**Hand-over after the visit to a builder of timber-framing cells**

They need a six-axis industrial robot arm that carries a milling spindle and rides on a floor track beside the timber stack. It cuts joints in beams that are too long to turn. Other cell builders want the same arm, and we plan on 600 a year.

**Work**
- 205 kg at the tool flange, spindle included, and 2.75 m of reach to the wrist centre.
- At least 95°/s on the swing, 80°/s on shoulder and elbow, and 100°/s on the wrist axes. Swing at least 150° each way.
- Play in each wrist axis no more than 2 arcmin, because it shows in the joints.
- Spindle: 9 kW, 24,000 rpm, ISO 30 tools, air-clamped. It mostly cuts downward. Tool length is checked on the carriage.

**Fits**
- Tool flange to ISO 9409-1, 160 mm circle.
- Track: four flanged guide blocks of size 55, on rails 580 mm apart and 320 mm apart along them. Each block has four M12 on 95 × 116 mm.
- What stands still on the carriage stays within 1,600 × 1,000 mm, floor plugs not counted.
- Their crane lifts 2,000 kg, carriage plate and spindle included.
- 400 V supply. The arm's mean draw is 2.7 kW, spindle not counted.

**Site**
- Two shifts in fine wood dust. The spindle's lines wear first, so they must change quickly.
- ISO 10218-1. A fitter must be able to free any single axis with the drives dead.
- After a year switched off it must still know its position.

**Money**
Factory cost under €45,000 with spindle, without controller.

**Our means**
Machining, turning, gear cutting, sheet-metal, welding, painting and assembly shops. Suppliers for castings in iron, steel and light metal, forgings, springs, extrusions, mouldings, heat treatment, plating, electronics, drives and bearings.

# The design

## What 205 kg at 2.75 m does to the joints

The payload weighs 205 × 9.81 = 2,011 N. Stretched out, the flange is about 2.63 m from the shoulder. A spindle's weight sits about 0.25 m further out, so the payload alone asks 2,011 × 2.88 = 5.8 kN m there. The arm beyond the shoulder is estimated at 510 kg with its centre 1.3 m out, which adds 6.5 kN m. The shoulder therefore sees about 12 kN m standing still.

The links are 320 mm out to the shoulder, 1,280 mm to the elbow, then 200 mm up and 1,142.5 mm forward to the wrist. With the lower arm at its 85° limit the reach is 320 + 1,275 + 1,160 = 2,755 mm.

## Holding the arm up, and other main choices

| Choice | Option | Outcome |
|---|---|---|
| Shoulder load | Motor and reducer alone | 12 kN m against the 7 kN m of the reducer that fits; it would also draw power just to stand |
| | Counterweight 0.6 m behind the shoulder | 8.3 kN m needs 1,400 kg; breaks the crane limit |
| | **Spring balancer behind the shoulder** | Estimated at 200 kg, uses no power |
| Bend drive | Motor at the elbow, shaft through the forearm | Fills the bore that the cables need |
| | **Motor in the wrist** | Its 9.5 kg costs axis 3 only about 65 N m |
| Main links | Welded steel | Many welding hours and stress relief on each of 600 |
| | Cast aluminium | Less than half the stiffness for the same section |
| | **Cast ductile iron** | Hollow shapes, bosses and lugs come from one mould |
| Spindle | In line with the flange | Cutting down bends the wrist 90° |
| | **Across the flange** | Cuts down with the forearm near level |

## The balancer

Three nested coil springs of 26, 22 and 17 mm wire are wound in alternate hands. Together they have a rate of about 88 N/mm. At the forward limit they pull about 35.5 kN on a 234 mm lever, which takes 8.3 kN m off the shoulder. The thinnest place in the pull line is the rod eye's 27 mm neck: 35,500 / 573 = 62 MPa.

The springs help less part way forward, where they are less compressed. The worst remainder on axis 2 is estimated at 6,370 N m, with the 45 kg of spindle and adapter counted on top of the payload.

## Six axes: need against drive

| Axis | Motor × ratio | Rated at joint | Need | Speed from motor |
|---|---|---|---|---|
| 1 swing | 32 N m × 185 | 3,100 N m, limited by the drive | acceleration only | 117°/s |
| 2 shoulder | 36 × 236 | 7,000 | 6,370 | 92°/s |
| 3 elbow | 32 × 220 | 4,900 | 4,650 | 98°/s |
| 4 roll | 20 × 67.7 | 1,290 | 895 | 177°/s |
| 5 bend | 11 × 134 | 1,290 | 895 | 125°/s |
| 6 turn | 7.5 × 101 | 640 | see below | 196°/s |

On axes 4 and 5 the need is the payload with its centre 245 mm beyond the flange: 2,011 × 0.445. Axis 6 holds the full payload up to 640 / 2,011 = 0.32 m off its axis.

Axes 1, 2, 3 and 6 use bought cycloidal reducers whose main bearings are also the joint bearings. The cost aim settles axes 4 and 5. Our own spur gears are cheaper than two more hollow reducers, and on axis 4 they leave the middle free for cables. One motor frame size serves axes 1 to 3.

**Wrist play.** The two meshes of axis 4 give 0.03 / 137.5 rad plus 0.07 / 84 / 8.46 rad, about 1.1 arcmin. On axis 5 an idler on an eccentric closes both meshes at once, to about 1.2 arcmin.

## Links and their joints

The lower arm is a one-sided casting with walls of about 12 mm, open at both ends so that cables and screws can be reached. Twenty M16 hold it to reducer 2 on a 290 mm circle. At 130 kN each and a friction of 0.15 they carry 20 × 130 × 0.15 × 0.145 = 57 kN m, against a 17.5 kN m peak. Thirty-three M10 in three clusters hold the elbow. At 48 kN each they carry 33 × 48 × 0.15 × 0.103 = 24 kN m, against a 12 kN m peak.

The forearm tube runs in two tapered roller bearings. At the front journal, 140 mm outside and about 108 mm inside, some 3.9 kN m gives 22 MPa, where notched ductile iron endures about 120. Stiffness sizes it, not strength.

Eight M24 hold the base to a 30 mm carriage plate. The static overturning moment is about 14 kN m. Doubled for braking, it puts 28 / (4 × 0.55) = 13 kN on each bolt of one side.

Rubber-like dampers meet their lugs one degree past the ranges of axes 2 and 3. On axis 2, 3,090 mm² squeezed 30 mm at a mean 40 MPa takes 3.7 kJ. Full speed brings an estimated 3.6 kJ, and the load that the balancer leaves, 12 − 8.3 = 3.7 kN m, adds 3.7 × 30 / 243 = 0.5 kJ over that stroke, 243 mm from the axis. On axis 3 the damper takes 1.3 kJ. Full speed brings 0.75 kJ, and the load of 4.65 kN m adds 4.65 × 30 / 190 = 0.73 kJ, 190 mm from the axis. Both dampers are too small. Axis 1 has a forged pin that meets a lug on the base.

## How 600 a year are made

| Pieces | Material | Process | What it asks of the shape |
|---|---|---|---|
| Base, frame, arms, housings, tilt body, balancer housing | ductile iron | sand cast, milled or turned | draft, core openings, 3 mm stock on machined faces |
| Gear cover, rear cap, wrist covers | aluminium A356 | sand cast, milled or faced | screw seats reached from outside |
| Gears and geared shafts | 16MnCr5 | turned, hobbed, case hardened, ground | run-out for the hob, ground seats |
| Springs | spring steel | hot coiled, ends ground, shot peened, preset | a centring track at each end |
| Pull rod, tool flange | 42CrMo4 | turned; chromed or nickel plated | round forms |
| Stop pin; rod eye | 42CrMo4 | drop forged; sand cast | machined only where they fit |
| Piston, spring seat, guide tube, cable trunnion | C45 | turned | round forms |
| Spindle adapter, mount | aluminium 6061 | turned; milled | centring pilots |
| Brackets, guards, plates | S235 | laser cut, some bent | flat blanks |
| Connector hood and tray | stainless 304 | laser cut, bent, welded | one seam |
| Balancer end cover | DC01 | spun | round dish |
| Cable sleeve; axis 4 liner | aluminium 6061; acetal | turned | round forms |
| Carriage plate | S235 | plasma cut, milled | seats only under feet and guide blocks |

Motors, reducers, the right-angle gearbox, bearings, seals, spindle, tool setter and connectors are bought.

## Cables that twist with the arm

The harness lies in half a turn inside the base, rises through axis 1, runs up inside the lower arm and enters the forearm from behind. Through axis 4 it twists 300° over 620 mm, about 480° a metre. The jackets end before that stretch, and loose PTFE cores run on in a braid.

The spindle's hoses and cables stay outside the forearm. Their wrist stretch unplugs at a bracket in the lower arm and at the spindle, so only that stretch is changed.

A board behind the connector plate has one brake button per axis. Each works only while a separate enabling button is held. The buttons' 24 V comes from the controller's cabinet, where a 7 Ah battery keeps it up when the mains fail. The largest brake draws 0.8 A, so it can be held open for about 8 hours. The battery doesn't feed the line by which the controller opens the brakes, so they still close. A 17 Ah battery keeps the turn counts on 1 mA.

## Building and servicing

1. Join frame, reducer 1 and base, then fit motor 1 and the shoulder drive.
2. Fit the lower arm.
3. Build the balancer on a press and pin it to the arm's ear.
4. Build upper arm and wrist on benches, and bolt on the upper arm.
5. Fit the measurement board, draw in the harness, plug in the wrist's motor and bolt on the wrist; then fit the covers.
6. Fit the spindle, then the connector plate with the brake board, and lower the robot onto its carriage plate.

The connector plate draws out 200 mm for wiring. The axis 1 stop pin comes out forward with the arm at zero.

## Check against the brief

| Target | Verdict |
|---|---|
| 2.75 m reach | met, 2,755 mm |
| 205 kg | to be tested; estimates leave 9% on axis 2 and 5% on axis 3, so the parts must first be weighed and both needs worked out again |
| Speeds | met; rated 110, 90, 90, 170, 120 and 190°/s, against 95, 80, 80 and 100 on the wrist axes |
| Swing 150° each way | met, 170° |
| Wrist play 2 arcmin | to be tested; axis 4's gears take 1.1 arcmin and leave 0.9 for the clearance in the layshaft's bearings, axis 5's take 1.2 and leave 0.8 for its needle bearings and the bought gearbox's play divided by 3.35, and axis 6 has its reducer's play. Bearings, gearbox and reducer must be picked to suit |
| Spindle, tool flange, guide blocks | met; 9 kW, 24,000 rpm, ISO 30, air-clamped; eleven M12 on a 160 mm circle; blocks 580 and 320 mm apart, each with four M12 on 95 × 116 mm |
| Tool length check | met, by a setter on a pedestal on the carriage |
| 1,600 × 1,000 mm | met, about 1,420 × 890 mm with the pedestal's cables |
| 2,000 kg | estimated at 1,620 kg; to be weighed |
| 400 V; 2.7 kW mean | voltage met; draw to be tested |
| Two shifts; dust; quick change of lines | life not shown: the fatigue of the balancer's springs and the lives of gears and bearings must be worked out from a working cycle; dust and change of lines to be tested |
| ISO 10218-1 | missed; the dampers of axes 2 and 3 are too small for the loaded arm at full speed. The rest is to be tested; single-axis release is provided, and a battery in the controller's cabinet keeps up its 24 V when the mains fail |
| A year switched off | met on paper: 17 Ah / 1 mA = 17,000 h, 23 months |
| €45,000 | not costed, which takes suppliers' quotes and our shops' hours; served by own gears on axes 4 and 5, a shared motor size and castings |

Weak spots: motor 1 could give 4,900 N m at the joint, but catalogue units with reducer 1's 416 mm flange are rated nearer 3,100, and the next size would not fit the frame. Motor 1's drive is therefore limited to 3,100 N m at the joint and 7,500 N m at peaks, under the 2.5 times their rating that such units usually bear in starts and stops. This costs acceleration but no top speed. If that unit's limits for emergency stops and overturning don't cover the loaded arm, the frame must grow after all. The axis 2 damper takes 0.4 kJ too little and the axis 3 damper 0.2 kJ, before the rotors of motors 2 and 3 are counted. Before release both need more area, with their cams and lugs made stronger for the greater force, and must be proved by stopping the loaded arm at full speed. Still to be worked out are the rotors' shares, the areas that follow from them, and how the axis 2 cam passes the greater force into the lower arm's 14 mm back wall. The model still has the undersized dampers with their present cams and lugs. The play figures hold only with ground tooth flanks, and on axis 4 only with each layshaft ground to its own housing's measured centres.

design.py (build123d, millimetres) builds the pieces and their assembly, and ends with product, the parts list, where each made piece names the folder of its shop programs. Its other words: bodies: what moves as one, the first standing still; joins: how the copies of a body hold; joints: a tree, each at 0 in the pose drawn; loops: pins that close a linkage; couples: gears, screws, belts and cables; springs: their two ends; order: each copy with the way it comes from, and how far; show: about six seconds of the product at work; stands: false if it is held, hung or bolted down; mounted: what a wall, door or bench holds; yearly: how many are made in a year; spec: the ratings, loads, sizes and flows of such a product; drives: what moves each axis; tools: tool points with their payload; unit: two parts of one bought reducer or screw; harnesses: wires and cables with their ends, holds and runs, cut to length; tolerances: datums, sizes and fits that matter, by piece. Part 1 of 7:

FILE: design.py
"""Six-axis industrial arm, 205 kg at 2.75 m, with a timber milling spindle, on its carriage plate."""

import functools
import math
from collections import namedtuple

from build123d import *


# ---------------------------------------------------------------- patterns of holes
Holes = namedtuple("Holes", "name kind places d depth fine", defaults=[0])  # kind: drill, tap, ream, socket (reamed to its floor), or spot (flat bottom); a place's z points out of the metal; fine: a fine thread's pitch
Gear = namedtuple("Gear", "module teeth shift width thinned pressure", defaults=[20])  # thinned: its share of a mesh's backlash, as ground
Motor = namedtuple("Motor", "square corner length spigot circle screw shaft reach rotor flange")
Reducer = namedtuple("Reducer", "case flange thick back face carrier pilot circle count screw")
Spring = namedtuple("Spring", "outside wire coils free seat hand")  # seat: behind the piston's face
Damper = namedtuple("Damper", "length height thick radius z screw flank")  # radius and z place its middle; flank: how far each lower corner is cut back, along and up
PITCH = {3: 0.5, 4: 0.7, 5: 0.8, 6: 1, 8: 1.25, 10: 1.5, 12: 1.75, 16: 2, 20: 2.5, 24: 3}
FLIP = Rot(180, 0, 0)
SIDE = Rot(90, 0, 0)  # x forward, y up, z toward the lower arm's side
ALONG_X = Rot(0, 90, 0)


def press(d):
    """Interference of a press fit: twice the tolerance of its seat or more."""
    return max(0.02, round(d / 2700, 2))


class Bearing(namedtuple("Bearing", "bore outside width")):
    seat = property(lambda size: size.outside - press(size.outside))
    journal = property(lambda size: size.bore + press(size.bore))


def polar(r, angle, x=0, y=0):
    return x + r * math.cos(math.radians(angle)), y + r * math.sin(math.radians(angle))


def spots(points, z=0, down=False):
    return [Pos(x, y, z) * (FLIP if down else Pos()) for x, y in points]


def ring(circle, count, z=0, start=0, down=False):
    return spots([polar(circle / 2, start + 360 * k / count) for k in range(count)], z, down)


def corners(a, b, x=0, y=0):
    return [(x + a, y - b), (x + a, y + b), (x - a, y + b), (x - a, y - b)]


def on(frame, places, lift=0):
    return [frame * place * Pos(0, 0, lift) for place in places]


def lifted(places, lift):
    return on(Pos(), places, lift)


def flat(places):
    return [(p.position.X, p.position.Y) for p in places]


def oil_ports(name, places, depth):
    return Holes(name, "tap", places, PLUG_D, depth, PLUG_PITCH)


def radial(r, angle, z):
    """A place on a drum about z, looking outward."""
    return Rot(0, 0, angle) * Pos(r, 0, z) * ALONG_X


def gauge_seats(*places):
    """Each axis has two, one on each link; a two-pin gauge enters both at the axis's zero."""
    return Holes("calibration seats", "socket", list(places), 6, 8)


def damper_seats(damper, middles):
    """The two faces of a stop cam; each damper lies square to the radius through its middle."""
    return [Rot(0, 0, angle) * Pos(damper.radius, -side * damper.thick / 2, damper.z) * Rot(0, 0, 90 + side * 90) * SIDE for angle, side in zip(middles, (1, -1))]


def box_circles(length, width, r, x=0, y=0):
    return [(*c, r) for c in corners(length / 2 - r, width / 2 - r, x, y)]


def centres(a, b):
    return a.module * (a.teeth + b.teeth) / 2


def meshed(a, turn, toward, b):
    """The turn of gear b, which lies in the direction toward from gear a."""
    return toward + 180 + 180 / b.teeth + (toward - turn) * a.teeth / b.teeth


# ---------------------------------------------------------------- skeleton and pose
DECK = 28  # the milled seats of the carriage plate
SHOULDER_OUT, SHOULDER_UP = 320, 780
LOWER_ARM, ELBOW_OFFSET, FOREARM, WRIST_TO_FLANGE = 1280, 200, 1142.5, 200
AXIS_2, AXIS_3, AXIS_5 = -33, 49, -16

FOOT = Pos(0, 0, DECK)
SHOULDER_IN_FRAME = Pos(SHOULDER_OUT, 0, SHOULDER_UP) * SIDE
SHOULDER = FOOT * SHOULDER_IN_FRAME
LOWER = SHOULDER * Rot(0, 0, 90 - AXIS_2)
ARM_TOP = Pos(LOWER_ARM, 0, 0)
ELBOW = LOWER * ARM_TOP * Rot(0, 0, -90 - AXIS_3)
UPPER = ELBOW * Pos(0, ELBOW_OFFSET, 0)
ELBOW_IN_HOUSING = Pos(0, -ELBOW_OFFSET, 0)
ROLL = UPPER * ALONG_X
WRIST = UPPER * Pos(FOREARM, 0, 0)
TILT = WRIST * Rot(0, 0, -AXIS_5)
NOSE = TILT * ALONG_X
TOOL = NOSE * Pos(0, 0, WRIST_TO_FLANGE)

STOCK = 3  # machining stock on castings
PLAY = 0.04  # taken off a spigot's diameter
LEAD_IN, EDGE_BREAK, BRUSHED = 1, 0.5, 0.3  # chamfers of seats, of edges broken on the mill, and of brushed ones
PLUG_D, PLUG_PITCH, PLUG = 12, 1.5, 10  # oil ports take taper plugs DIN 906 M12 x 1.5
SHEET = 3
POST_BUNDLE, GUIDE_BUNDLE, TUBE_BUNDLE, FLAP_BUNDLE = 35, 28, 12, 25  # bores of the saddle clamps that anchor the harness at axes 1, 2 and 4, and the dress pack
CLAMP_LINING, CLAMP_BAND, CLAMP_EAR, CLAMP_END = 3, 20, 12, 20  # ear and end: from the bore to the screw and to the tip
CORD, GROOVE_DEPTH, GROOVE_WIDTH = 3, 2.3, 4.2  # O-rings in faces

# ---------------------------------------------------------------- motors, reducers, gears, bearings
MAIN_MOTOR = Motor(170, 28, 380, 130, 190, 12, 32, 64, 96, 17)  # axes 1 to 3
ROLL_MOTOR = Motor(142, 26, 290, 110, 160, 10, 32, 22, 80, 14)
BEND_MOTOR = Motor(116, 22, 230, 95, 130, 8, 22, 40, 68, 14)
TURN_MOTOR = Motor(100, 16, 196, 80, 115, 6, 19, 36, 60, 14)
KEYS = {17: (5, 2), 19: (6, 2.5), 22: (6, 2.5), 26: (8, 3), 32: (10, 3)}  # DIN 6885 by shaft: width, height over the shaft
KEY_ROOM = 0.3
REDUCER_1 = Reducer(356, 416, 25, 36, 58, 320, 200, 384, 16, 16)
REDUCER_2 = Reducer(370, 424, 40, 80, 60, 330, 200, 398, 32, 12)
REDUCER_3 = Reducer(280, 328, 22, 58, 44, 256, 120, 304, 24, 10)
REDUCER_6 = Reducer(140, 180, 20, 50, 22, 120, 50, 160, 16, 8)
CLEARANCE = {3: 3.4, 4: 4.5, 5: 5.5, 6: 6.6, 8: 9, 10: 11, 12: 13.5, 16: 17.5, 20: 22, 24: 26}
HEAD = {3: 5.5, 4: 7, 5: 8.5, 6: 10, 8: 13, 10: 16, 12: 18, 16: 24, 20: 30, 24: 36}  # ISO 4762
CLINCH = {4: (5.4, 7.9, 2), 6: (8.7, 11, 4)}  # self-clinching nuts: hole, body, height
CENTRE_GEAR, PINION_1 = Gear(2.5, 104, 0, 20, 0.06), Gear(2.5, 40, 0, 24, 0.06)
WHEEL_4, LAY_PINION = Gear(2.5, 110, -0.4, 44, 0.015), Gear(2.5, 13, 0.4, 52, 0.015)  # the layshaft is ground to its housing's measured centres: 1 arcmin of play on axis 4
LAY_WHEEL, PINION_4 = Gear(1.5, 112, -0.3, 20, 0.035), Gear(1.5, 14, 0.3, 24, 0.035)
WHEEL_5, IDLER, PINION_5 = (Gear(4, count, 0, 32, 0.01, 25) for count in (57, 23, 17))  # set by the idler's eccentric to 1.2 arcmin of play on axis 5
ROOT_FILLET = 0.38  # of the module
FRONT_BEARING, REAR_BEARING = Bearing(140, 190, 32), Bearing(120, 165, 29)  # 32928 and 32924
LAY_BEARING, FORK_BEARING = Bearing(20, 52, 15), Bearing(100, 140, 25)  # NJ304 and 32920; both come apart, and each ring is pressed home by itself
LAY_RIB = 31.2  # over the rib of the NJ304's inner ring; its rollers stay in the outer ring
FRONT_CAGE, REAR_CAGE, FORK_CAGE, FORK_CUP = (178, 6), (155, 6), (131, 5), 20  # the room that each cage needs behind its cup, diameter and depth, and the width of the 32920's cup
PINION_BEARING, IDLER_BEARING = Bearing(40, 65, 22), Bearing(45, 59, 32)  # NKIS40 and K45x59x32
EYE_BEARING, TRUNNION_BUSH = Bearing(40, 80, 28), Bearing(50, 58, 40)  # BS2-2208
SLEEVE_SEAL, TUBE_SEAL, HUB_SEAL, FORK_SEAL = Bearing(110, 130, 12), Bearing(160, 200, 12), Bearing(80, 100, 10), Bearing(100, 120, 8)

# ---------------------------------------------------------------- carriage plate and base
CARRIAGE = (-520, 806, -390, 490)  # x from, x to, y from, y to
CARRIAGE_THICK, CARRIAGE_SEAT, CARRIAGE_TOOLING = 30, 182, [(x, y) for x in (-150, -50, 50, 150) for y in (-160, 0, 160)]  # a seat is milled across under each pair of feet
TRACK_HALF, TRACK_BLOCK_WIDTH, TRACK_SEAT = 290, 140, 3
TRACK_BLOCKS = [hole for block in corners(160, TRACK_HALF) for hole in corners(47.5, 58, *block)]  # four flanged guide blocks of size 55 (ISO 12090-1), screwed from below
TRACK_SEATS = [(y - TRACK_BLOCK_WIDTH / 2 - 10, y + TRACK_BLOCK_WIDTH / 2 + room) for y, room in ((TRACK_HALF, 0), (-TRACK_HALF, 10))]  # y from and to; the master rail's blocks lie against their seat's edge
BASE_LENGTH, BASE_WIDTH, BASE_SOLE, BASE_FOOT, BASE_DECK, BASE_TOP = 750, 720, 12, 46, 178, 222
BASE_WALL, BASE_CEILING, BASE_SEAT = 20, 158, 187
BASE_COLLAR, BASE_RIBS = 195, 20
BASE_QUARTER = [(338, 165, 32), (268, 268, -68), (165, 322, 32), (96, 384, -44)]
BASE_PLAN = [(sx * x, sy * y, r) for sx, sy in ((1, 1), (-1, 1), (-1, -1), (1, -1)) for x, y, r in BASE_QUARTER[::sx * sy]]
SPOT_FACE, ANCHOR_HOLE, ANCHOR_SEAT, EYE_SEAT = 4, 28, 50, 38
FOOT_SEAT = BASE_FOOT - SPOT_FACE
ANCHORS = spots(corners(244, 304) + corners(304, 244), FOOT_SEAT)
LIFTING_EYES = spots(corners(312, 312), FOOT_SEAT)
BASE_DOWEL, BASE_DOWELS = 16, [(346, 262), (-346, -262)]
BASE_PAD_X, BASE_PAD = 284, (176, 160, 38)
BASE_TOOLING, BASE_PADS = corners(60, 348), corners(BASE_PAD_X, 277)
BASE_RING = ring(270, 18, BASE_SEAT, 10, down=True)
SLEEVE_RING = ring(144, 4, BASE_SEAT, 45, down=True)
SLEEVE_FLANGE, SLEEVE_THICK, SLEEVE_BORE = 160, 6, 100
HOLLOW_1, SLEEVE_GROOVE_Z = 114, 50  # the bore through reducer 1, and the O-ring that closes it
BASE_SEAT_D = 310
STOP_RADIUS, STOP_LUG_X, STOP_LUG_LENGTH, STOP_LUG_TOP = 283, -270, 104, 262
STOP_LUG, STOP_PLINTH, STOP_PLINTH_TOP = 22, 66, 199  # half widths of the lug and of its foot
BIG_BUFFER, SMALL_BUFFER, WIDE_BUFFER = (50, 6, 8), (30, 10, 6), (70, 10, 8)  # diameter, height, stud
# Squeezed 30 mm at a mean 40 MPa, the dampers take 3.7 and 1.3 kJ; axes 2 and 3 bring 3.6 and 0.75 at full speed, and their loads add 0.5 and 0.7, so both dampers are too small. The loaded arm rests on them with 9 and 22 MPa
DAMPER_2, DAMPER_3, DAMPER_BACK = Damper(56, 58, 52, 243, 35, 8, None), Damper(74, 28, 52, 181, 167, 6, (26, 11)), 3
RANGE_2, RANGE_3, OVERRUN = (-65, 85), (-180, 70), 1  # a damper meets its lug so many degrees past the range
SWING_BUFFERS = [Pos(-STOP_RADIUS, side * STOP_LUG, 234) * Rot(-side * 90, 0, 0) for side in (1, -1)]
SYNC_SEAT, SYNC_SCREWS = Pos(0, STOP_LUG, 0) * Rot(0, 0, 180) * SIDE, [(240, 230), (240, 248)]
SYNC_PLATE = [(211, 222, 3), (250, 222, 3), (250, 256, 3), (229, 256, 4), (229, 277, 2), (211, 277, 2)]  # points to the zero of axis 1
HOOD_BACK, HOOD_FRONT, HOOD_TAB, HOOD_HALF, HOOD_TOP, HOOD_HEM, HOOD_SHEET = -604, -378, -326, 208, 194, 6, 2
HOOD_PAD_X, HOOD_PAD_SIZE = -339, (30, 280)
HOOD_PAD = box_circles(*HOOD_PAD_SIZE, 12, HOOD_PAD_X)
HOOD_SCREWS = spots([(HOOD_PAD_X, y) for y in (-120, -60, 60, 120)], HOOD_TOP)
BRIDGE_SPAN, BRIDGE_HEIGHT, BRIDGE_WIDTH, BRIDGE_SHEET = 110, 16, 18, 2
TIE_HOLE, TIE_OFFSET, TIE_LAND = 6, 23, 20
TIE_HOLES = spots([(side * TIE_OFFSET + edge * TIE_LAND / 2, 0) for side in (-1, 1) for edge in (-1, 1)])
BRIDGE_FEET = spots([(-BRIDGE_SPAN / 2, 0), (BRIDGE_SPAN / 2, 0)])
BASE_BRIDGE = Pos(-300, 0, BASE_CEILING - 50) * FLIP * Rot(0, 0, 90)
EARTH_POINT = BASE_BRIDGE * Pos(-100, 0)
BASE_HOLES = [
    Holes("anchor seats", "spot", lifted(ANCHORS, SPOT_FACE), ANCHOR_SEAT, SPOT_FACE),
    Holes("eye seats", "spot", lifted(LIFTING_EYES, SPOT_FACE), EYE_SEAT, SPOT_FACE),
    Holes("anchor bolts", "drill", lifted(ANCHORS, SPOT_FACE), ANCHOR_HOLE, BASE_FOOT + STOCK + 1),
    Holes("lifting eyes", "tap", LIFTING_EYES, 16, 31),
    Holes("tooling holes", "drill", spots(BASE_TOOLING, BASE_FOOT), 10, BASE_FOOT + STOCK + 1),
    Holes("reducer screws", "drill", BASE_RING, CLEARANCE[16], BASE_TOP - BASE_SEAT + STOCK + 1),
    Holes("sleeve screws", "tap", SLEEVE_RING, 6, 12),
    Holes("hood screws", "tap", HOOD_SCREWS, 8, 16),
    Holes("buffers", "tap", SWING_BUFFERS[:1], 8, 2 * STOP_LUG + 3),
    Holes("sync plate", "tap", on(SYNC_SEAT, spots(SYNC_SCREWS)), 5, 12),
    Holes("tie bridge", "tap", on(BASE_BRIDGE, BRIDGE_FEET), 6, 12),
    Holes("earth screw", "tap", [EARTH_POINT], 6, 12),
    Holes("dowels", "ream", spots(BASE_DOWELS, 0, True), BASE_DOWEL + 0.1, 22),
    gauge_seats(radial(BASE_COLLAR + 1.5, 90, 210)),  # axis 1
]
PANEL_X, PANEL_HEIGHT, PANEL_FLANGE = -588, 180, 30
PANEL = Pos(PANEL_X, 0, 100.5) * Rot(0, -90, 0) * Rot(0, 0, -90)  # x across, y up, z out of the hood
PANEL_SCREWS = [Pos(PANEL_X + 19, side * (HOOD_HALF + HOOD_SHEET), z) * Rot(-side * 90, 0, 0) for side in (1, -1) for z in (40, 160)]
POWER_SOCKET, POWER_CUTOUT, POWER_PITCH = (0, -40), (82, 36), (51.5, 16)  # housing size 16B
ROUND_SOCKETS = {"Signal socket": (-90, -40, 20), "Spindle socket": (-153, 36, 20), "Sensor socket": (-185, 36, 16), "Air coupling": (90, -40, 14)}  # x, y, hole
AIR_PITCH, AIR_LINES, AIR_HOSE = 30, 3, 10
EARTH_BAR, EARTH_BAR_SIZE = Pos(124, 48, -SHEET) * FLIP, (124, 12, 14)  # behind the connector plate, which it earths too
EARTH_BAR_FEET, EARTH_WAYS = spots([(-55, 0), (55, 0)], down=True), spots([(x, 0) for x in range(-44, 45, 11)], EARTH_BAR_SIZE[2])
BRAKE_BOARD, BRAKE_BOARD_AT, BUTTON_PITCH, BUTTON_ROW = (160, 70), (-42, 42), 18, 18
GUARD_SIZE, GUARD_THICK, FINGER_HOLE, BUTTON_HOLE = (186, 30), 8, 14, 12
ENTRY_Z, ENTRY_CUTOUT, ENTRY_LIP = 76, (124, 60), 5  # the cables' way out of the hood
BOARD, BOARD_MARGIN, BOARD_HOLE, STANDOFF, BRAKE_STANDOFF = 1.6, 5, 3.2, 12, 14
PEDESTAL_AT, PEDESTAL, PEDESTAL_WALL, PEDESTAL_HEIGHT, PEDESTAL_PLATE = (684, 390), 180, 6, 258, 12
PEDESTAL_CORNER, PEDESTAL_SCREWS = 12, corners(108, 70)

# ---------------------------------------------------------------- turning frame
FRAME_SOLE, DRUM_R, DRUM_TOP, DOME_TOP, SLEEVE_SEAL_Z = 280, 226, 352, 416, 396
GEAR_1_Z, MOTOR_1_SEAT, MOTOR_1_ANGLE = 326, 420, 120
MOTOR_1_AT = polar(centres(CENTRE_GEAR, PINION_1), MOTOR_1_ANGLE)
MOTOR_1 = Pos(*MOTOR_1_AT, MOTOR_1_SEAT)
SEAT_1 = Pos(0, 0, FRAME_SOLE) * FLIP
CENTRE_BORE, CENTRE_HUB, CENTRE_RING = 124, 170, ring(148, 6)
RING_R, RING_FACE, COLUMN_BACK, MOTOR_2_SEAT = 250, 28, -120, -112
COLUMN = [(SHOULDER_OUT, SHOULDER_UP, RING_R), (-130, 640, -200), (50, 370, 50), (170, 342, 50), (260, 468, 150)]
CABLE_WAY = [(0, 525, 20), (0, 455, 20), (120, 420, 25), (300, 420, 35), (415, 530, 20), (SHOULDER_OUT, SHOULDER_UP, -246), (95, 585, 25)]
WINDOW = [(205, 468, 52), (274, 452, 58)]
MOTOR_2 = SHOULDER_IN_FRAME * Pos(0, 0, MOTOR_2_SEAT) * FLIP
LUG_2_RADIUS, CAM_2, CAM_2_WAY = 232, (0, -39), 2  # the middles of the dampers on the lower arm's cam, and the floor that they sweep over
SHOULDER_BUFFERS = damper_seats(DAMPER_2, CAM_2)
SHOULDER_LUGS = [Rot(0, 0, 90 - limit + side * OVERRUN) * place * Pos(0, 0, DAMPER_2.thick) for limit, place, side in zip(RANGE_2, SHOULDER_BUFFERS, (1, -1))]  # z points into the lug
RING_HOLES = spots([polar(LUG_2_RADIUS, angle) for angle in range(-30, 31, 15)], CAM_2_WAY)  # for added stops
GAUGE_2, GAUGE_3 = -22.5, 170  # where the calibration seats lie round the shoulder and the elbow
TRUNNION_X, TRUNNION_Z, BALANCER_SIDE = -365, 625, 190
HORN_IN, HORN_THICK, BLOCK_BASE, BLOCK_HALF, BLOCK_PITCH, BLOCK_EAR = 200, 44, 40, 69, 55, 35
HORN_SEAT, HORN_LEDGE = TRUNNION_X + BLOCK_BASE, TRUNNION_Z - BLOCK_HALF - 2
HORN = [(-128, 350, 0), (-128, 434, 30), (-224, 514, 80), (-268, 630, 100), (-296, 698, 12), (HORN_SEAT - STOCK, 698, 0), (HORN_SEAT - STOCK, HORN_LEDGE, 0), (-370, HORN_LEDGE, 8), (-370, 510, 40), (-272, 350, 20)]
HORN_CUT = [(HORN_SEAT - 10, 712), (HORN_SEAT - 10, HORN_LEDGE)]  # the seat ends in a round relief
HORN_MIDDLES = [-BALANCER_SIDE + side * (HORN_IN + HORN_THICK / 2) for side in (-1, 1)]
HORN_FACE = BALANCER_SIDE + HORN_IN + HORN_THICK
HORN_POCKET = [(-304, 448, 6), (-260, 402, 10), (-144, 402, 4), (-206, 444, 16)]
CRADLE = [(-258, -404, 24), (-154, -404, 24), (-20, -330, -106), (-40, -150, 40), (-150, 26, 24), (-258, 26, 24)]
BLOCK_SCREWS = [Pos(HORN_SEAT, y, TRUNNION_Z + z) * Rot(0, -90, 0) for y in HORN_MIDDLES for z in (-BLOCK_PITCH, BLOCK_PITCH)]
PLATE_POINTS, STRIP_POINTS = [(-348, 540), (-298, 540), (-324, 485), (-274, 485)], [(-310, 616), (-194, 616)]
STOP_PIN_SEAT = Pos(STOP_RADIUS, 0, 352) * FLIP
STOP_ROOT, STOP_TIP, STOP_LENGTH = 44, 32, 147
STOP_FLANGE, STOP_WIDTH, STOP_THICK, STOP_SPIGOT, STOP_SPIGOT_LENGTH = 146, 60, 28, 56, 12
STOP_SCREWS, STOP_RECESS = spots([(0, -48), (0, 48)]), box_circles(STOP_WIDTH + 86, STOP_FLANGE + 8, 10, 40)  # open to the front
BOX_AT, BOX_SIZE, BOX_FACE, BOX_WALL = (265, 555), (290, 210), -215, 16  # measurement board's box
BOX = SIDE * Pos(*BOX_AT, BOX_FACE) * Rot(0, 180, 0)  # x backward, y up, z out of the box
BOX_RIM = corners(BOX_SIZE[0] / 2 - 8, BOX_SIZE[1] / 2 - 45) + corners(60, BOX_SIZE[1] / 2 - 8)
BOX_DEPTH = COLUMN_BACK - BOX_FACE
MEASURE_BOARD, MEASURE_BOARD_AT, BATTERY_AT = (120, 130), (-20, 0), (-106, 0)
BOARD_POSTS = spots(corners(MEASURE_BOARD[0] / 2 - BOARD_MARGIN, MEASURE_BOARD[1] / 2 - BOARD_MARGIN, *MEASURE_BOARD_AT), -BOX_DEPTH)
BATTERY_SCREWS = spots([(BATTERY_AT[0], y) for y in (-44, 44)], -BOX_DEPTH)
BOX_ENTRY, BOX_ENTRY_D = BOX * Pos(BOX_SIZE[0] / 2, 0, -40) * ALONG_X, 40


def flange_ring(motor, z=0):
    return ring(motor.circle, 4, z, 45)


def case_ring(reducer, z=0):
    return ring(reducer.circle, reducer.count, z, 180 / reducer.count)


def clamp_screws(bundle, z=0):
    """The screws of a saddle clamp, which come from behind its bracket."""
    return spots([(side * (bundle / 2 + CLAMP_EAR), 0) for side in (-1, 1)], z, True)


GUIDE = Pos(364, -104, 420)
GUIDE_POINTS, GUIDE_REACH, GUIDE_SHIFT = [(0, 24), (0, 52)], 200, -64
GUIDE_PATH = [(-GUIDE_REACH, 130), (-GUIDE_REACH, 0), (0, 0), (0, 66)]
GUIDE_PLAN = [(x + side * 22, y) for side in (1, -1) for x, y in [(GUIDE_SHIFT, -GUIDE_REACH), (GUIDE_SHIFT, 20 - GUIDE_REACH), (0, -20), (0, 0)][::side]]
GUIDE_CLAMP = Pos(GUIDE_SHIFT, SHEET - GUIDE_REACH, GUIDE_PATH[0][1] - CLAMP_BAND / 2) * Rot(-90, 0, 0)
GUIDE_SCREWS = on(GUIDE * SIDE, spots(GUIDE_POINTS))
FLARE = [(296, -10, 232, -150, 150, 110), (350, 0, 330, -150, 160, 120), (420, 20, 400, -100, 140, 90), (490, 50, 430, -54, 116, 60), (560, 110, 430, -16, 100, 40)]  # z, x from and to, y from and to, corner
FLARE_ROOM = [(336, 158, 284, -114, 120, 60), (420, 116, 374, -76, 116, 66), (490, 110, 404, -30, 94, 40)]
FRAME_TOOLING_Z = [(x, y) for x in (-236, -190) for y in range(-340, -159, 60)]  # fixture holes, which also drain the cradle
FRAME_TOOLING_Y = [polar(150, angle) for angle in (20, 160)]  # oil filler and vent of reducer 2
FRAME_DRAIN = on(SHOULDER_IN_FRAME, spots([polar(204, -56)], COLUMN_BACK, down=True))
SWING_PLUGS = spots([polar(76, angle) for angle in (138, 158)], DOME_TOP)  # oil filler and vent of reducer 1
HORN_HOLES = on(SIDE, spots([(-256, 510), (-292, 578), (-322, 512)], HORN_FACE))  # through both horns, for slings and the fixture
FRAME_PLUGS = on(SHOULDER_IN_FRAME, spots(FRAME_TOOLING_Y, COLUMN_BACK, down=True))
POST = Pos(0, 0, DOME_TOP + 4) * Rot(0, 0, 22) * Pos(-46, 0)  # on a milled pad, which keeps it off the rim of the fixed sleeve
POST_PATH, POST_WIDTH, POST_FEET, POST_PAD = [(-42, 0), (0, 0), (0, 40)], 40, spots([(-31, -12), (-31, 12)]), box_circles(30, 46, 5, -29)
POST_CLAMP = Pos(0, 0, POST_PATH[-1][1] - CLAMP_BAND / 2) * Plane.YZ.location
FRAME_HOLES = [
    Holes("harness post", "tap", on(POST, POST_FEET), 6, 11),
    Holes("reducer 1 screws", "tap", on(SEAT_1, case_ring(REDUCER_1)), 16, 23),
    Holes("motor 1 screws", "tap", on(MOTOR_1, flange_ring(MAIN_MOTOR)), 12, 16),
    Holes("reducer 2 screws", "tap", on(SHOULDER_IN_FRAME, case_ring(REDUCER_2)), 12, 23),
    Holes("motor 2 screws", "tap", on(MOTOR_2, flange_ring(MAIN_MOTOR)), 12, 16),
    Holes("added stops", "tap", on(SHOULDER_IN_FRAME, RING_HOLES), 12, 20),
    Holes("bearing blocks", "tap", BLOCK_SCREWS, 16, 40),
    Holes("cable plate", "tap", on(SIDE, spots(PLATE_POINTS + STRIP_POINTS[:1], HORN_FACE)), 8, 16),
    Holes("stop pin screws", "tap", on(STOP_PIN_SEAT, STOP_SCREWS), 20, 37),
    Holes("drain holes", "drill", spots(FRAME_TOOLING_Z, 398), 10, 60),
    oil_ports("oil plugs", FRAME_PLUGS, 36),
    oil_ports("more oil plugs", FRAME_DRAIN + SWING_PLUGS, 28),
    Holes("horn holes", "drill", HORN_HOLES + [place * Pos(0, 0, -2 * (HORN_IN + HORN_THICK)) * FLIP for place in HORN_HOLES], 10, HORN_THICK + 1),
    Holes("box cover", "tap", on(BOX, spots(BOX_RIM)), 6, 14),
    Holes("board posts", "tap", on(BOX, BOARD_POSTS), 3, 8),
    Holes("battery", "tap", on(BOX, BATTERY_SCREWS), 4, 10),
    Holes("cable entry", "drill", [BOX_ENTRY], BOX_ENTRY_D, BOX_WALL + 2),
    Holes("cable guide", "tap", GUIDE_SCREWS, 8, 16),
    gauge_seats(radial(DRUM_R - 2.5, 90, 300), SHOULDER_IN_FRAME * radial(RING_R - 1, GAUGE_2, -12)),  # axes 1 and 2
]

# ---------------------------------------------------------------- lower arm (x along it, y backward, z away from the frame)
ARM_SIDE = [(0, 0, 197), (230, 0, 254), (1150, -1200, -1036), (LOWER_ARM, 0, 160), (1130, -150, 345), (260, 335, -220)]
ARM_WALL, ARM_PARTING, ARM_CREASE, ARM_FRONT, ARM_BEVEL = 12, 190, 300, 335, 52
ARM_BACK = [(-320, 66), (205, 66, 300), (856, 182, 900), (1520, 182)]
HUB_2, HUB_2_FLOOR, HUB_3, HUB_3_FLOOR = REDUCER_2.face, 85, 162, 194
HUB_2_R, HUB_3_R, POCKET_2_R, POCKET_3_R = 176, 136, 176, 138
LOWER_MOUTH = [(-340, 196), (50, 196, 120), (166, 300, 60), (172, 400), (-340, 400)]
LOWER_MOUTH_TURN = -13
UPPER_MOUTH = [(1520, 216), (1520, 400), (1172, 400), (1178, 310, 60), (1256, 216, 110)]
EAR_RADIUS, EAR_ANGLE, EAR_R, EAR_HALF, EAR_GAP = 240, 104, 58, 55, 30
EAR_SEAT = 28  # the one face of the fork that is milled
EAR_AT = polar(EAR_RADIUS, EAR_ANGLE)
CAM_2_PLAN = [(*flat([SHOULDER_BUFFERS[k] * Pos(x * (DAMPER_2.length / 2 - 3), 0, -3)])[0], 3) for k, x in ((1, -1), (1, 1), (0, -1), (0, 1))] + [(0, 0, -216)]
CAM_3 = (193, 167)  # the middles of the elbow's dampers
ELBOW_BUFFERS = damper_seats(DAMPER_3, CAM_3)
EAR = [(*EAR_AT, EAR_R), (-122, 140, 16), (-36, 143, 20), (30, 176, 16)]
SHOULDER_RING, SHOULDER_SEAT_R = ring(290, 20, HUB_2_FLOOR, 9), 137
CLUSTER = [(114, a) for a in range(-25, 26, 10)] + [(97, a) for a in (-12, 0, 12)] + [(80, a) for a in (-7, 7)]
CLUSTER_ANGLES, CLUSTER_SEAT = (60, 180, 300), (97, 24, 58)  # seat: radius, half angle, width
ELBOW_RING = spots([polar(r, a + turn) for turn in CLUSTER_ANGLES for r, a in CLUSTER], HUB_3_FLOOR)
ARM_BOSS, ARM_CLAMPS, ARM_CLAMP_SPAN, ARM_BRACKET_HEIGHT = ARM_FRONT + 6, (737, 1034), 150, 24
ARM_CLAMP_SCREWS = spots([(x, side * ARM_CLAMP_SPAN / 2) for x in ARM_CLAMPS for side in (-1, 1)], ARM_BOSS)
ARM_PAD_HOLES = spots([(1067, 46), (1041, 46), (1044, -46), (1022, -46)], ARM_BOSS)
ARM_BUFFER = Pos(750, -211, ARM_PARTING + 14) * Rot(0, 0, 6) * SIDE
BACK_SLOPE = math.degrees(math.atan2(ARM_BACK[2][1] - ARM_BACK[1][1], ARM_BACK[2][0] - ARM_BACK[1][0]))
BACK_WALL = (ARM_WALL + 2) * math.cos(math.radians(BACK_SLOPE))
REEL_SCREW = Pos(ARM_BACK[1][0], -120, ARM_BACK[1][1]) * Rot(0, -BACK_SLOPE, 0) * Pos(110, 0) * FLIP
REEL_SPOT, REEL_SPOT_DEPTH = 18, 2  # the spot face under its head
ARM_TOOLING = [(0, 0), (LOWER_ARM + 76, 0)]
ARM_EARTH = Pos(LOWER_ARM - 50, 86, HUB_3_FLOOR + 5)
COUPLINGS = Pos(990, 108, ARM_BACK[-1][1] + ARM_WALL + 2)  # where the dress pack parts, a hand's length inside the upper pocket
COUPLING_PATH, COUPLING_WIDTH, COUPLING_FEET = [(-34, 0), (0, 0), (0, 76)], 88, spots([(-22, -30), (-22, 30)], down=True)
COUPLING_FACE, UNION = Plane.YZ.location, ROUND_SOCKETS["Air coupling"][2]
UNION_POINTS, COUPLING_SOCKETS = [(x, 26) for x in (-28, 0, 28)], {"power": (-16, 56, ROUND_SOCKETS["Spindle socket"][2]), "signal": (20, 56, ROUND_SOCKETS["Sensor socket"][2])}  # across, up, hole
ARM_HOLES = [
    Holes("shoulder screws", "drill", ring(290, 20, HUB_2, 9, down=True), CLEARANCE[16], 32),
    Holes("elbow screws", "drill", [ARM_TOP * place * Pos(0, 0, HUB_3 - HUB_3_FLOOR) * FLIP for place in ELBOW_RING], CLEARANCE[10], 38),
    Holes("tooling holes", "drill", spots(ARM_TOOLING[:1], HUB_2 - STOCK, True) + spots(ARM_TOOLING[1:], HUB_3 - STOCK, True), 10, 48),
    Holes("cable clamps", "drill", ARM_CLAMP_SCREWS, CLEARANCE[6], 20),
    Holes("spring reel", "drill", [REEL_SCREW], CLEARANCE[8], 17),
    Holes("reel screw seat", "spot", [REEL_SCREW], REEL_SPOT, REEL_SPOT_DEPTH),
    Holes("coupling bracket", "drill", on(COUPLINGS, COUPLING_FEET, ARM_WALL + 2), CLEARANCE[6], 17),
    Holes("shoulder buffers", "tap", SHOULDER_BUFFERS, DAMPER_2.screw, 20),
    Holes("elbow buffers", "tap", on(ARM_TOP, ELBOW_BUFFERS), DAMPER_3.screw, 11),
    Holes("front buffer", "tap", [ARM_BUFFER], 8, 14),
    Holes("equipment holes", "tap", ARM_PAD_HOLES, 12, 22),
    Holes("earth seat", "spot", lifted([ARM_EARTH], STOCK), 24, STOCK),
    Holes("earth screw", "tap", [ARM_EARTH], 6, 9),
    gauge_seats(radial(194, GAUGE_2 - 90, 100), ARM_TOP * radial(160, GAUGE_3 - 90, 198)),  # axes 2 and 3
]

# ---------------------------------------------------------------- balancer (x along the rod, from the trunnions)
PIN_AT = polar(EAR_RADIUS, EAR_ANGLE + 90 - AXIS_2, SHOULDER_OUT - TRUNNION_X, SHOULDER_UP - TRUNNION_Z)
DRAWN = math.hypot(*PIN_AT)  # from trunnions to eye
TRUNNIONS = FOOT * Pos(TRUNNION_X, -BALANCER_SIDE, TRUNNION_Z) * SIDE
BALANCER = TRUNNIONS * Rot(0, 0, math.degrees(math.atan2(PIN_AT[1], PIN_AT[0])))
BARREL = BALANCER * ALONG_X
CAN_R, CAN_WALL, CAN_BACK, CAN_FRONT, CAN_FLOOR, CAN_NOSE, CAN_FLANGE = 174, 14, -160, 365, 345, 378, 187
TRUNNION_D, TRUNNION_SHOULDER, TRUNNION_END = TRUNNION_BUSH.bore - 0.08, HORN_IN + 1, HORN_IN + HORN_THICK - 2
END_PLATE, END_RING, END_HOLE = 8, ring(346, 8, CAN_BACK, 22.5, down=True), 110
END_COVER_D, END_COVER_RING, END_COVER_SHEET, END_COVER_RISE = 190, ring(170, 4, CAN_BACK - 8, 45, down=True), 1.5, 18
GUIDE_D, GUIDE_FLANGE, GUIDE_THICK, GUIDE_LENGTH, GUIDE_RING = 90, 146, 14, 190, ring(120, 4, CAN_NOSE, 45)
GUIDE_BUSH, WIPER = Bearing(45, 55, 45), Bearing(45, 55, 7)  # ISO 2795 bush
GUIDE_FRONT_SEAT = GUIDE_BUSH.width + WIPER.width
ROD_D, ROD_FRONT, ROD_LENGTH, ROD_STUD, ROD_STUD_LENGTH = 45, 66, 512, 36, 62  # the rod's front end lies ROD_FRONT behind the eye
EYE_R, EYE_WIDTH, EYE_STUD, EYE_STUD_LENGTH, ROD_SOCKET = 52, 44, 30, 44, 48
PISTON_D, PISTON_HUB = 296, 30
PISTON_X = DRAWN - ROD_FRONT - ROD_LENGTH
# Together 13 to 36 kN. With ground ends they are solid at 195, 192.5 and 187, which axis 2 reaches only beyond the 30 mm stroke of its damper
SPRINGS = {"Outer spring": Spring(308, 26, 5.5, 670, 28, "right"), "Middle spring": Spring(242, 22, 6.75, 602, 24, "left"), "Inner spring": Spring(184, 17, 9, 602, 20, "right")}
SPRING_PLATE, SPRING_PILOT, SPRING_ROOM, ROD_STROKE = 4, 14, 1.5, 286  # the seat's floor, the height of the rings that centre each spring, and the room beside them
SPRING_FRONT = CAN_FLOOR - SPRING_PLATE
PIN_HEAD, PIN_COLLAR, PIN_THREAD, PIN_SHOULDER = 58, 50, 35, EAR_HALF - 3
PIN_SOCKET, PIN_SOCKET_DEPTH = 14, 10  # for a key that holds the pin while its nut is tightened

# ---------------------------------------------------------------- arm housing and axis 4 (x along the forearm, z toward the lower arm)
BARREL_R, COLLAR_R, COLLAR_FROM, HOUSING_FRONT = 107, 116, 172, 235
DRUM_3_R, DRUM_3_FACE, SEAT_3_Z, MOTOR_3_SEAT = 190, 150, HUB_3 - REDUCER_3.face, 30
SEAT_3 = ELBOW_IN_HOUSING * Pos(0, 0, SEAT_3_Z)
MOTOR_3 = ELBOW_IN_HOUSING * Pos(0, 0, MOTOR_3_SEAT) * FLIP
CASE_FACE, CASE_FLOOR, MOTOR_4_SEAT, CASE_R, CASE_RIM = -165, -126, -100, 165, 21
LAY_ANGLE, PINION_4_ANGLE = 15, -50
LAY_AT = polar(centres(WHEEL_4, LAY_PINION), LAY_ANGLE)
MOTOR_4_AT = polar(centres(LAY_WHEEL, PINION_4), PINION_4_ANGLE, *LAY_AT)
MOTOR_4_TURN = PINION_4_ANGLE + 90
MOTOR_4 = ALONG_X * Pos(*MOTOR_4_AT, MOTOR_4_SEAT) * Rot(0, 0, MOTOR_4_TURN)
CASE_PLAN = [(0, 0, CASE_R), (*MOTOR_4_AT, 98), (*LAY_AT, 112)]
CASE_BULGE = [*((*polar(CASE_R - 40, a), 40) for a in (76, -76)), *CASE_PLAN[1:]]  # the deeper part of the case, on the side of motor 4
CASE_POINTS = [polar(CASE_R - 11, a) for a in range(80, 281, 40)] + [polar(87, a, *MOTOR_4_AT) for a in (-85, -25, 25)] + [polar(101, 65, *LAY_AT), (122, -135)]
CASE_DOWELS = [polar(CASE_R - 11, 140), polar(87, -55, *MOTOR_4_AT)]
FRONT_BEARING_X, REAR_BEARING_X, LAY_FRONT, LAY_REAR = 185, -105, -128, -204
COVER_BACK, CAP_R, CAP_HEIGHT, CAP_WALL = -245, 108, 72, 4
CAP_RING = ring(196, 4, COVER_BACK, 45, down=True)
CAP_NOTCH = 44
LUG_3_RADIUS, LUG_3_TOP = 178, DAMPER_3.z + DAMPER_3.height / 2 - 2
ELBOW_LUGS = [Rot(0, 0, limit + 90 + side * OVERRUN) * place * Pos(0, 0, DAMPER_3.thick) for limit, place, side in zip(RANGE_3[::-1], ELBOW_BUFFERS, (1, -1))]  # the stop lug's two ends; z points into it
RIM_HOLES = [polar(LUG_3_RADIUS, a) for a in (100, 135, 190, 212)]
HOUSING_TOOLING_Z = [polar(LUG_3_RADIUS, a) for a in (235, *range(265, 341, 15))]  # for added stops and the fixture
HOUSING_TOOLING_X = [polar(68, a, *LAY_AT) for a in (50, 82, 114)]  # oil plugs of axis 4, which drains with the arm laid over backward
HOUSING_PLUGS = on(ALONG_X, spots(HOUSING_TOOLING_X, MOTOR_4_SEAT - 4))
ELBOW_PLUGS = on(MOTOR_3, spots([polar(122, angle) for angle in (150, 180)], STOCK))  # oil filler and drain of reducer 3
CLAMP_PAD = Pos(204, 122, 0) * Rot(-90, 0, 0)
CLAMP_PITCH = 25
GAUGE_4 = 140
SCALE_PAD = ALONG_X * radial(COLLAR_R + 1, 152, 199)  # takes the scale that marks the zero of axis 4
HOUSING_BRIDGES = [MOTOR_3 * Rot(0, 0, turn) * Pos(0, 112, STOCK) for turn in (-90, 0)]
HOUSING_HOLES = [
    Holes("reducer 3 screws", "tap", on(SEAT_3, case_ring(REDUCER_3)), 10, 21),
    Holes("motor 3 screws", "tap", on(MOTOR_3, flange_ring(MAIN_MOTOR)), 12, 16),
    Holes("added stops", "tap", on(ELBOW_IN_HOUSING, spots(RIM_HOLES, DRUM_3_FACE) + spots([polar(LUG_3_RADIUS, a) for a in (22, 52)], LUG_3_TOP)), 10, 15),
    Holes("tooling holes", "drill", on(ELBOW_IN_HOUSING, spots(HOUSING_TOOLING_Z, DRUM_3_FACE)), 10, 110),
    Holes("motor 4 screws", "tap", on(MOTOR_4, flange_ring(ROLL_MOTOR)), 10, 14),
    Holes("gear cover screws", "tap", on(ALONG_X, spots(CASE_POINTS, CASE_FACE, True)), 8, 16),
    Holes("gear cover dowels", "ream", on(ALONG_X, spots(CASE_DOWELS, CASE_FACE, True)), 8, 12),
    oil_ports("oil plugs", HOUSING_PLUGS, 26),
    oil_ports("elbow oil plugs", ELBOW_PLUGS, 31),
    Holes("cable clamp", "tap", on(CLAMP_PAD, spots([(-CLAMP_PITCH, 0), (CLAMP_PITCH, 0)])), 6, 13),
    Holes("scale pad", "tap", on(SCALE_PAD, spots([(-13, 0), (13, 0)])), 6, 9),
    Holes("elbow scale", "tap", on(ELBOW_IN_HOUSING, spots([polar(LUG_3_RADIUS, 118)], DRUM_3_FACE)), 6, 12),
    Holes("tie bridges", "tap", [foot for bridge in HOUSING_BRIDGES for foot in on(bridge, BRIDGE_FEET)], 6, 12),
    Holes("lifting point", "tap", [Pos(-62, 126, 0) * Rot(-90, 0, 0)], 12, 20),
    gauge_seats(ELBOW_IN_HOUSING * radial(DRUM_3_R + 0.5, GAUGE_3, 135), ALONG_X * radial(COLLAR_R - 0.5, GAUGE_4, 214)),  # axes 3 and 4
]
TUBE_BACK, TUBE_NECK, TUBE_FLANGE, TUBE_FRONT = -156, 240, 620, 640
TUBE_R, TUBE_WALL, TUBE_FLANGE_R, TUBE_PAD, TUBE_SPIGOT, TUBE_PILOT, TUBE_BORE = 87, 10, 112, 89, 166, 82, 66
WHEEL_4_RING, WHEEL_4_WEB = ring(99, 12, TUBE_BACK, 15, down=True), 22
WRIST_RING = ring(200, 12, TUBE_FLANGE, 15, down=True)
TUBE_WINDOW, TUBE_PLATE_X, TUBE_PLATE = (402, 120, 58), 517, 60
TUBE_HOLES = [
    Holes("wheel screws", "tap", on(ALONG_X, WHEEL_4_RING), 10, 21),
    Holes("wrist screws", "drill", on(ALONG_X, ring(200, 12, TUBE_FRONT, 15)), CLEARANCE[12], 21),
    Holes("cable saddle", "drill", [Pos(TUBE_PLATE_X, 0, TUBE_PAD)], CLEARANCE[6], 17),
    gauge_seats(ALONG_X * radial(98.5, GAUGE_4, 247)),  # axis 4
]

# ---------------------------------------------------------------- wrist (from the wrist centre)
WRIST_BACK, WRIST_NECK_R = TUBE_FRONT - FOREARM, 113
FORK_GAP, FORK_FLOOR, FORK_FACE, FORK_OUT, FORK_RIM, FORK_SWEEP = 93, 127, 143, 171, 16, 142
FORK_SHOULDER = FORK_FLOOR - FORK_CUP
FORK_CONE, FORK_SHIELD = FORK_SHOULDER + FORK_BEARING.width, 0.5  # the cone's back face, and the sheet of the sealing ring on it
CHEEK_R, LOBE_X, LOBE_R = 137, -215, 124
CHEEK = [(0, 0, CHEEK_R), (-120, 520, -400 + 4), (LOBE_X, 0, LOBE_R), (-120, -520, -400 + 4)]
CHEEK_POINTS = [polar(CHEEK_R - 8, a) for a in (-110, -66, -22, 22, 66, 110)] + [polar(LOBE_R - 8, a, LOBE_X) for a in (80, 130, 180, 230, 280)]
PINION_5_X, IDLER_REACH, IDLER_SPAN = -224, centres(WHEEL_5, IDLER), centres(IDLER, PINION_5)
IDLER_ANGLE = math.degrees(math.acos((IDLER_REACH ** 2 + PINION_5_X ** 2 - IDLER_SPAN ** 2) / (2 * IDLER_REACH * PINION_5_X)))
IDLER_XY = polar(IDLER_REACH, IDLER_ANGLE)  # off the line of centres, so that its eccentric moves it into both meshes at once
PINION_5_ANGLE = math.degrees(math.atan2(-IDLER_XY[1], PINION_5_X - IDLER_XY[0]))
THROW = 0.3  # of the eccentric
IDLER_PIN = Pos(IDLER_XY[0] + THROW, IDLER_XY[1])
GEAR_5_Z, IDLER_PIN_FOOT, IDLER_FOOT_D = FORK_FLOOR + 2, 104, 44
IDLER_COLLAR, IDLER_SEAT = 68, FORK_FLOOR - 2
FORK_SHIM = Bearing(100.2, 119.8, 1)  # DIN 988
GEARBOX, GEARBOX_LENGTH, GEARBOX_PILOT, GEARBOX_POINTS = 116, 111, 56, corners(32, 36, PINION_5_X)
GEARBOX_SHAFT, GEARBOX_BORE = 50, 32  # its hollow output
GEARBOX_SCREW_SEAT, GEARBOX_PAD = GEARBOX / 2 + 55, box_circles(122, 100, 26, PINION_5_X)
MOTOR_5 = Pos(PINION_5_X - GEARBOX_LENGTH, 0, 0) * Rot(0, -90, 0)
BEND_LIMIT, BRIDGE_OFFSET, FLANGE_RELIEF = 120, 101, 7  # the tilt body meets its buffer before the flange meets the fork
WRIST_BUFFERS = [Rot(0, 0, side * BEND_LIMIT) * Pos(135, side * BRIDGE_OFFSET, 0) * Rot(side * 90, 0, 0) for side in (1, -1)]
WRIST_TOOLING_Z, WRIST_TOOLING_X = [(-85, -62), (-85, 62)], corners(45, 16)
CHEEK_TOOLING, THROAT_TOOLING = spots(WRIST_TOOLING_Z, -FORK_FLOOR, True), on(ALONG_X, spots(WRIST_TOOLING_X, -FORK_SWEEP))  # capped after machining
COVER_PLUGS = [(-250, 54), (-146, -84)]
SOCKET_BRACKET, SOCKET_FEET = FLIP * Pos(-128, 0, FORK_FLOOR), spots([(-14, -36), (-14, 36)])  # holds motor 6's two sockets in the cable cheek
SOCKET_PATH, SOCKET_WIDTH, SOCKET_PITCH, SOCKET_HEIGHT, SOCKET_HOLE, SOCKET_FLAT = [(-24, 0), (0, 0), (0, 31)], 92, 30, 20, 12.2, 10.6
WRIST_HOLES = [
    Holes("socket bracket", "tap", on(SOCKET_BRACKET, SOCKET_FEET), 6, 12),
    Holes("forearm screws", "tap", on(ALONG_X, ring(200, 12, WRIST_BACK, 15, down=True)), 12, 23),
    Holes("gear cover screws", "tap", spots(CHEEK_POINTS, FORK_FACE), 6, 14),
    Holes("cable cover screws", "tap", spots(CHEEK_POINTS, -FORK_FACE, True), 6, 14),
    Holes("idler screw", "tap", [IDLER_PIN * Pos(0, 0, IDLER_PIN_FOOT - 1)], 16, 28),
    Holes("gearbox screw seats", "spot", spots(GEARBOX_POINTS, FORK_FLOOR), 18, FORK_FLOOR - GEARBOX_SCREW_SEAT),
    Holes("gearbox screws", "drill", spots(GEARBOX_POINTS, GEARBOX_SCREW_SEAT), CLEARANCE[10], 60),
    Holes("buffers", "tap", WRIST_BUFFERS, 6, 11),
    oil_ports("oil drains", spots(WRIST_TOOLING_Z, FORK_FLOOR), 38),
    Holes("tooling holes", "drill", CHEEK_TOOLING, 10, 38),
    Holes("fixture holes", "drill", THROAT_TOOLING, 10, 22),
    gauge_seats(radial(CHEEK_R + 1, 90, -110)),  # axis 5
]
TILT_R, TILT_BACK, TILT_FRONT, TILT_SIDE, TILT_ROOM, TILT_PILOT = 89, -104, 150, 91, 108, 52
TILT_CIRCLE = 76
TILT_RING, TILT_COVER_RING = ring(TILT_CIRCLE, 8, 0, 22.5), ring(126, 4, TILT_BACK, 0, down=True)
WHEEL_5_SEAT, TRUNNION_BORE, TRUNNION_TOP = 141, 44, 138
WHEEL_5_PIN, WHEEL_5_DOWEL = Pos(TILT_CIRCLE / 2, 0, TILT_SIDE), 10
SEAT_6 = ALONG_X * Pos(0, 0, TILT_FRONT)
MOTOR_6 = SEAT_6 * Pos(0, 0, -REDUCER_6.back) * FLIP
TILT_HOLES = [
    Holes("reducer 6 screws", "tap", on(SEAT_6, case_ring(REDUCER_6)), 8, 16),
    Holes("wheel screws", "tap", lifted(TILT_RING, TILT_SIDE), 12, 23),
    Holes("wheel dowel", "ream", [WHEEL_5_PIN], WHEEL_5_DOWEL, 12),
    Holes("trunnion screws", "tap", on(FLIP, TILT_RING, TILT_SIDE), 8, 17),
    Holes("rear cover screws", "tap", on(ALONG_X, TILT_COVER_RING), 6, 12),
    gauge_seats(*(ALONG_X * radial(TILT_R, 90, x) for x in (0, 115))),  # axes 5 and 6
]

# Tool flange: ISO 9409-1-160-11-M12
FLANGE_D, FLANGE_NECK, FLANGE_RIM, FLANGE_CIRCLE, FLANGE_BORE, FLANGE_RECESS, FLANGE_DOWEL = 200, 180, 14, 160, 100, 8, 12
FLANGE_THICK = WRIST_TO_FLANGE - TILT_FRONT - REDUCER_6.face
FLANGE_PIN, *FLANGE_RING = ring(FLANGE_CIRCLE, 12, 0, 90)
FLANGE_SCREW_SEAT = -18.5
CARRIER_6_RING = ring(76, 9)
FLANGE_HOLES = [
    Holes("tool screws", "tap", FLANGE_RING, 12, FLANGE_THICK + 4),
    Holes("dowel", "ream", [FLANGE_PIN], FLANGE_DOWEL, 14),
    Holes("reducer screw seats", "spot", lifted(CARRIER_6_RING, -FLANGE_RECESS), 18, -FLANGE_SCREW_SEAT - FLANGE_RECESS),
    Holes("reducer screws", "drill", lifted(CARRIER_6_RING, FLANGE_SCREW_SEAT), CLEARANCE[10], 11),
    gauge_seats(radial(FLANGE_D / 2, 90, -FLANGE_RIM / 2)),  # axis 6
]

# ---------------------------------------------------------------- spindle (z out of the tool flange, y up)
ADAPTER_D, ADAPTER_DISC, ADAPTER_NECK, ADAPTER_LENGTH, ADAPTER_PILOT, ADAPTER_BORE = 198, 42, 138, 142, 80, 60
ADAPTER_SCREW_SEAT, ADAPTER_RING = 22, ring(110, 6)
MOUNT_WIDTH, MOUNT_HEIGHT, MOUNT_THICK, MOUNT_POINTS, MOUNT_SCREW_SEAT = 146, 226, 36, corners(52, 98), 20
MOUNT_PLAN = box_circles(MOUNT_WIDTH, MOUNT_HEIGHT, 12)
SPINDLE, SPINDLE_TOP, SPINDLE_BOTTOM, SPINDLE_NOSE, SPINDLE_NOSE_D = 134, 280, -95, -215, 116
HOLDER_END, CUTTER_END, CUTTER_D = -298, -372, 12
SPINDLE_AXIS = TOOL * Pos(0, 0, ADAPTER_LENGTH + MOUNT_THICK + SPINDLE / 2) * Rot(-90, 0, 0)  # z up the spindle, y toward the flange
ADAPTER_HOLES = [
    Holes("flange screw seats", "spot", lifted(FLANGE_RING[::2], ADAPTER_DISC), 20, ADAPTER_DISC - ADAPTER_SCREW_SEAT),
    Holes("flange screws", "drill", [place * FLIP for place in FLANGE_RING[::2]], CLEARANCE[12], ADAPTER_SCREW_SEAT + 1),
    Holes("dowel", "ream", [FLANGE_PIN * FLIP], FLANGE_DOWEL + 0.1, 14),  # the pilot centres, the dowel only clocks
    Holes("mount screws", "tap", lifted(ADAPTER_RING, ADAPTER_LENGTH), 10, 23),
    Holes("bracket screws", "tap", [radial(ADAPTER_D / 2, middle + side * 7, 16) for middle in (150, 192) for side in (-1, 1)], 6, 6),
]
MOUNT_HOLES = [
    Holes("adapter screw seats", "spot", lifted(ADAPTER_RING, MOUNT_THICK), 18, MOUNT_THICK - MOUNT_SCREW_SEAT),
    Holes("adapter screws", "drill", lifted(ADAPTER_RING, MOUNT_SCREW_SEAT), CLEARANCE[10], MOUNT_SCREW_SEAT + 1),
    Holes("spindle screws", "drill", spots(MOUNT_POINTS, MOUNT_THICK), CLEARANCE[8], MOUNT_THICK + 1),
]

# ---------------------------------------------------------------- cable plate beside the balancer (x forward, y up)
PLATE_FOLD, PLATE_LEAN = 700, 20
CABLE_PLATE = [(-374, 472, 6), (-265, 472, 6), (-186, 553, 10), (-176, 641, 4), (-298, 641, 20), (-344, 690, 20), (-348, PLATE_FOLD), (-467, PLATE_FOLD), (-453, 612, 30)]
CABLE_PLATE_FLAP = [(-467, 0), (-348, 0), (-384, 108, 40), (-450, 216, 8), (-488, 196, 8)]
STRIP_TIE, STRIP_SPARE = [(-12, 704), (-12, 736)], (-19, 668)
CABLE_STRIP = [(-324, 598, 4), (-8, 598, 8), (8, 752, 6), (-24, 752, 6), (-42, 640, 16), (-324, 640, 4)]
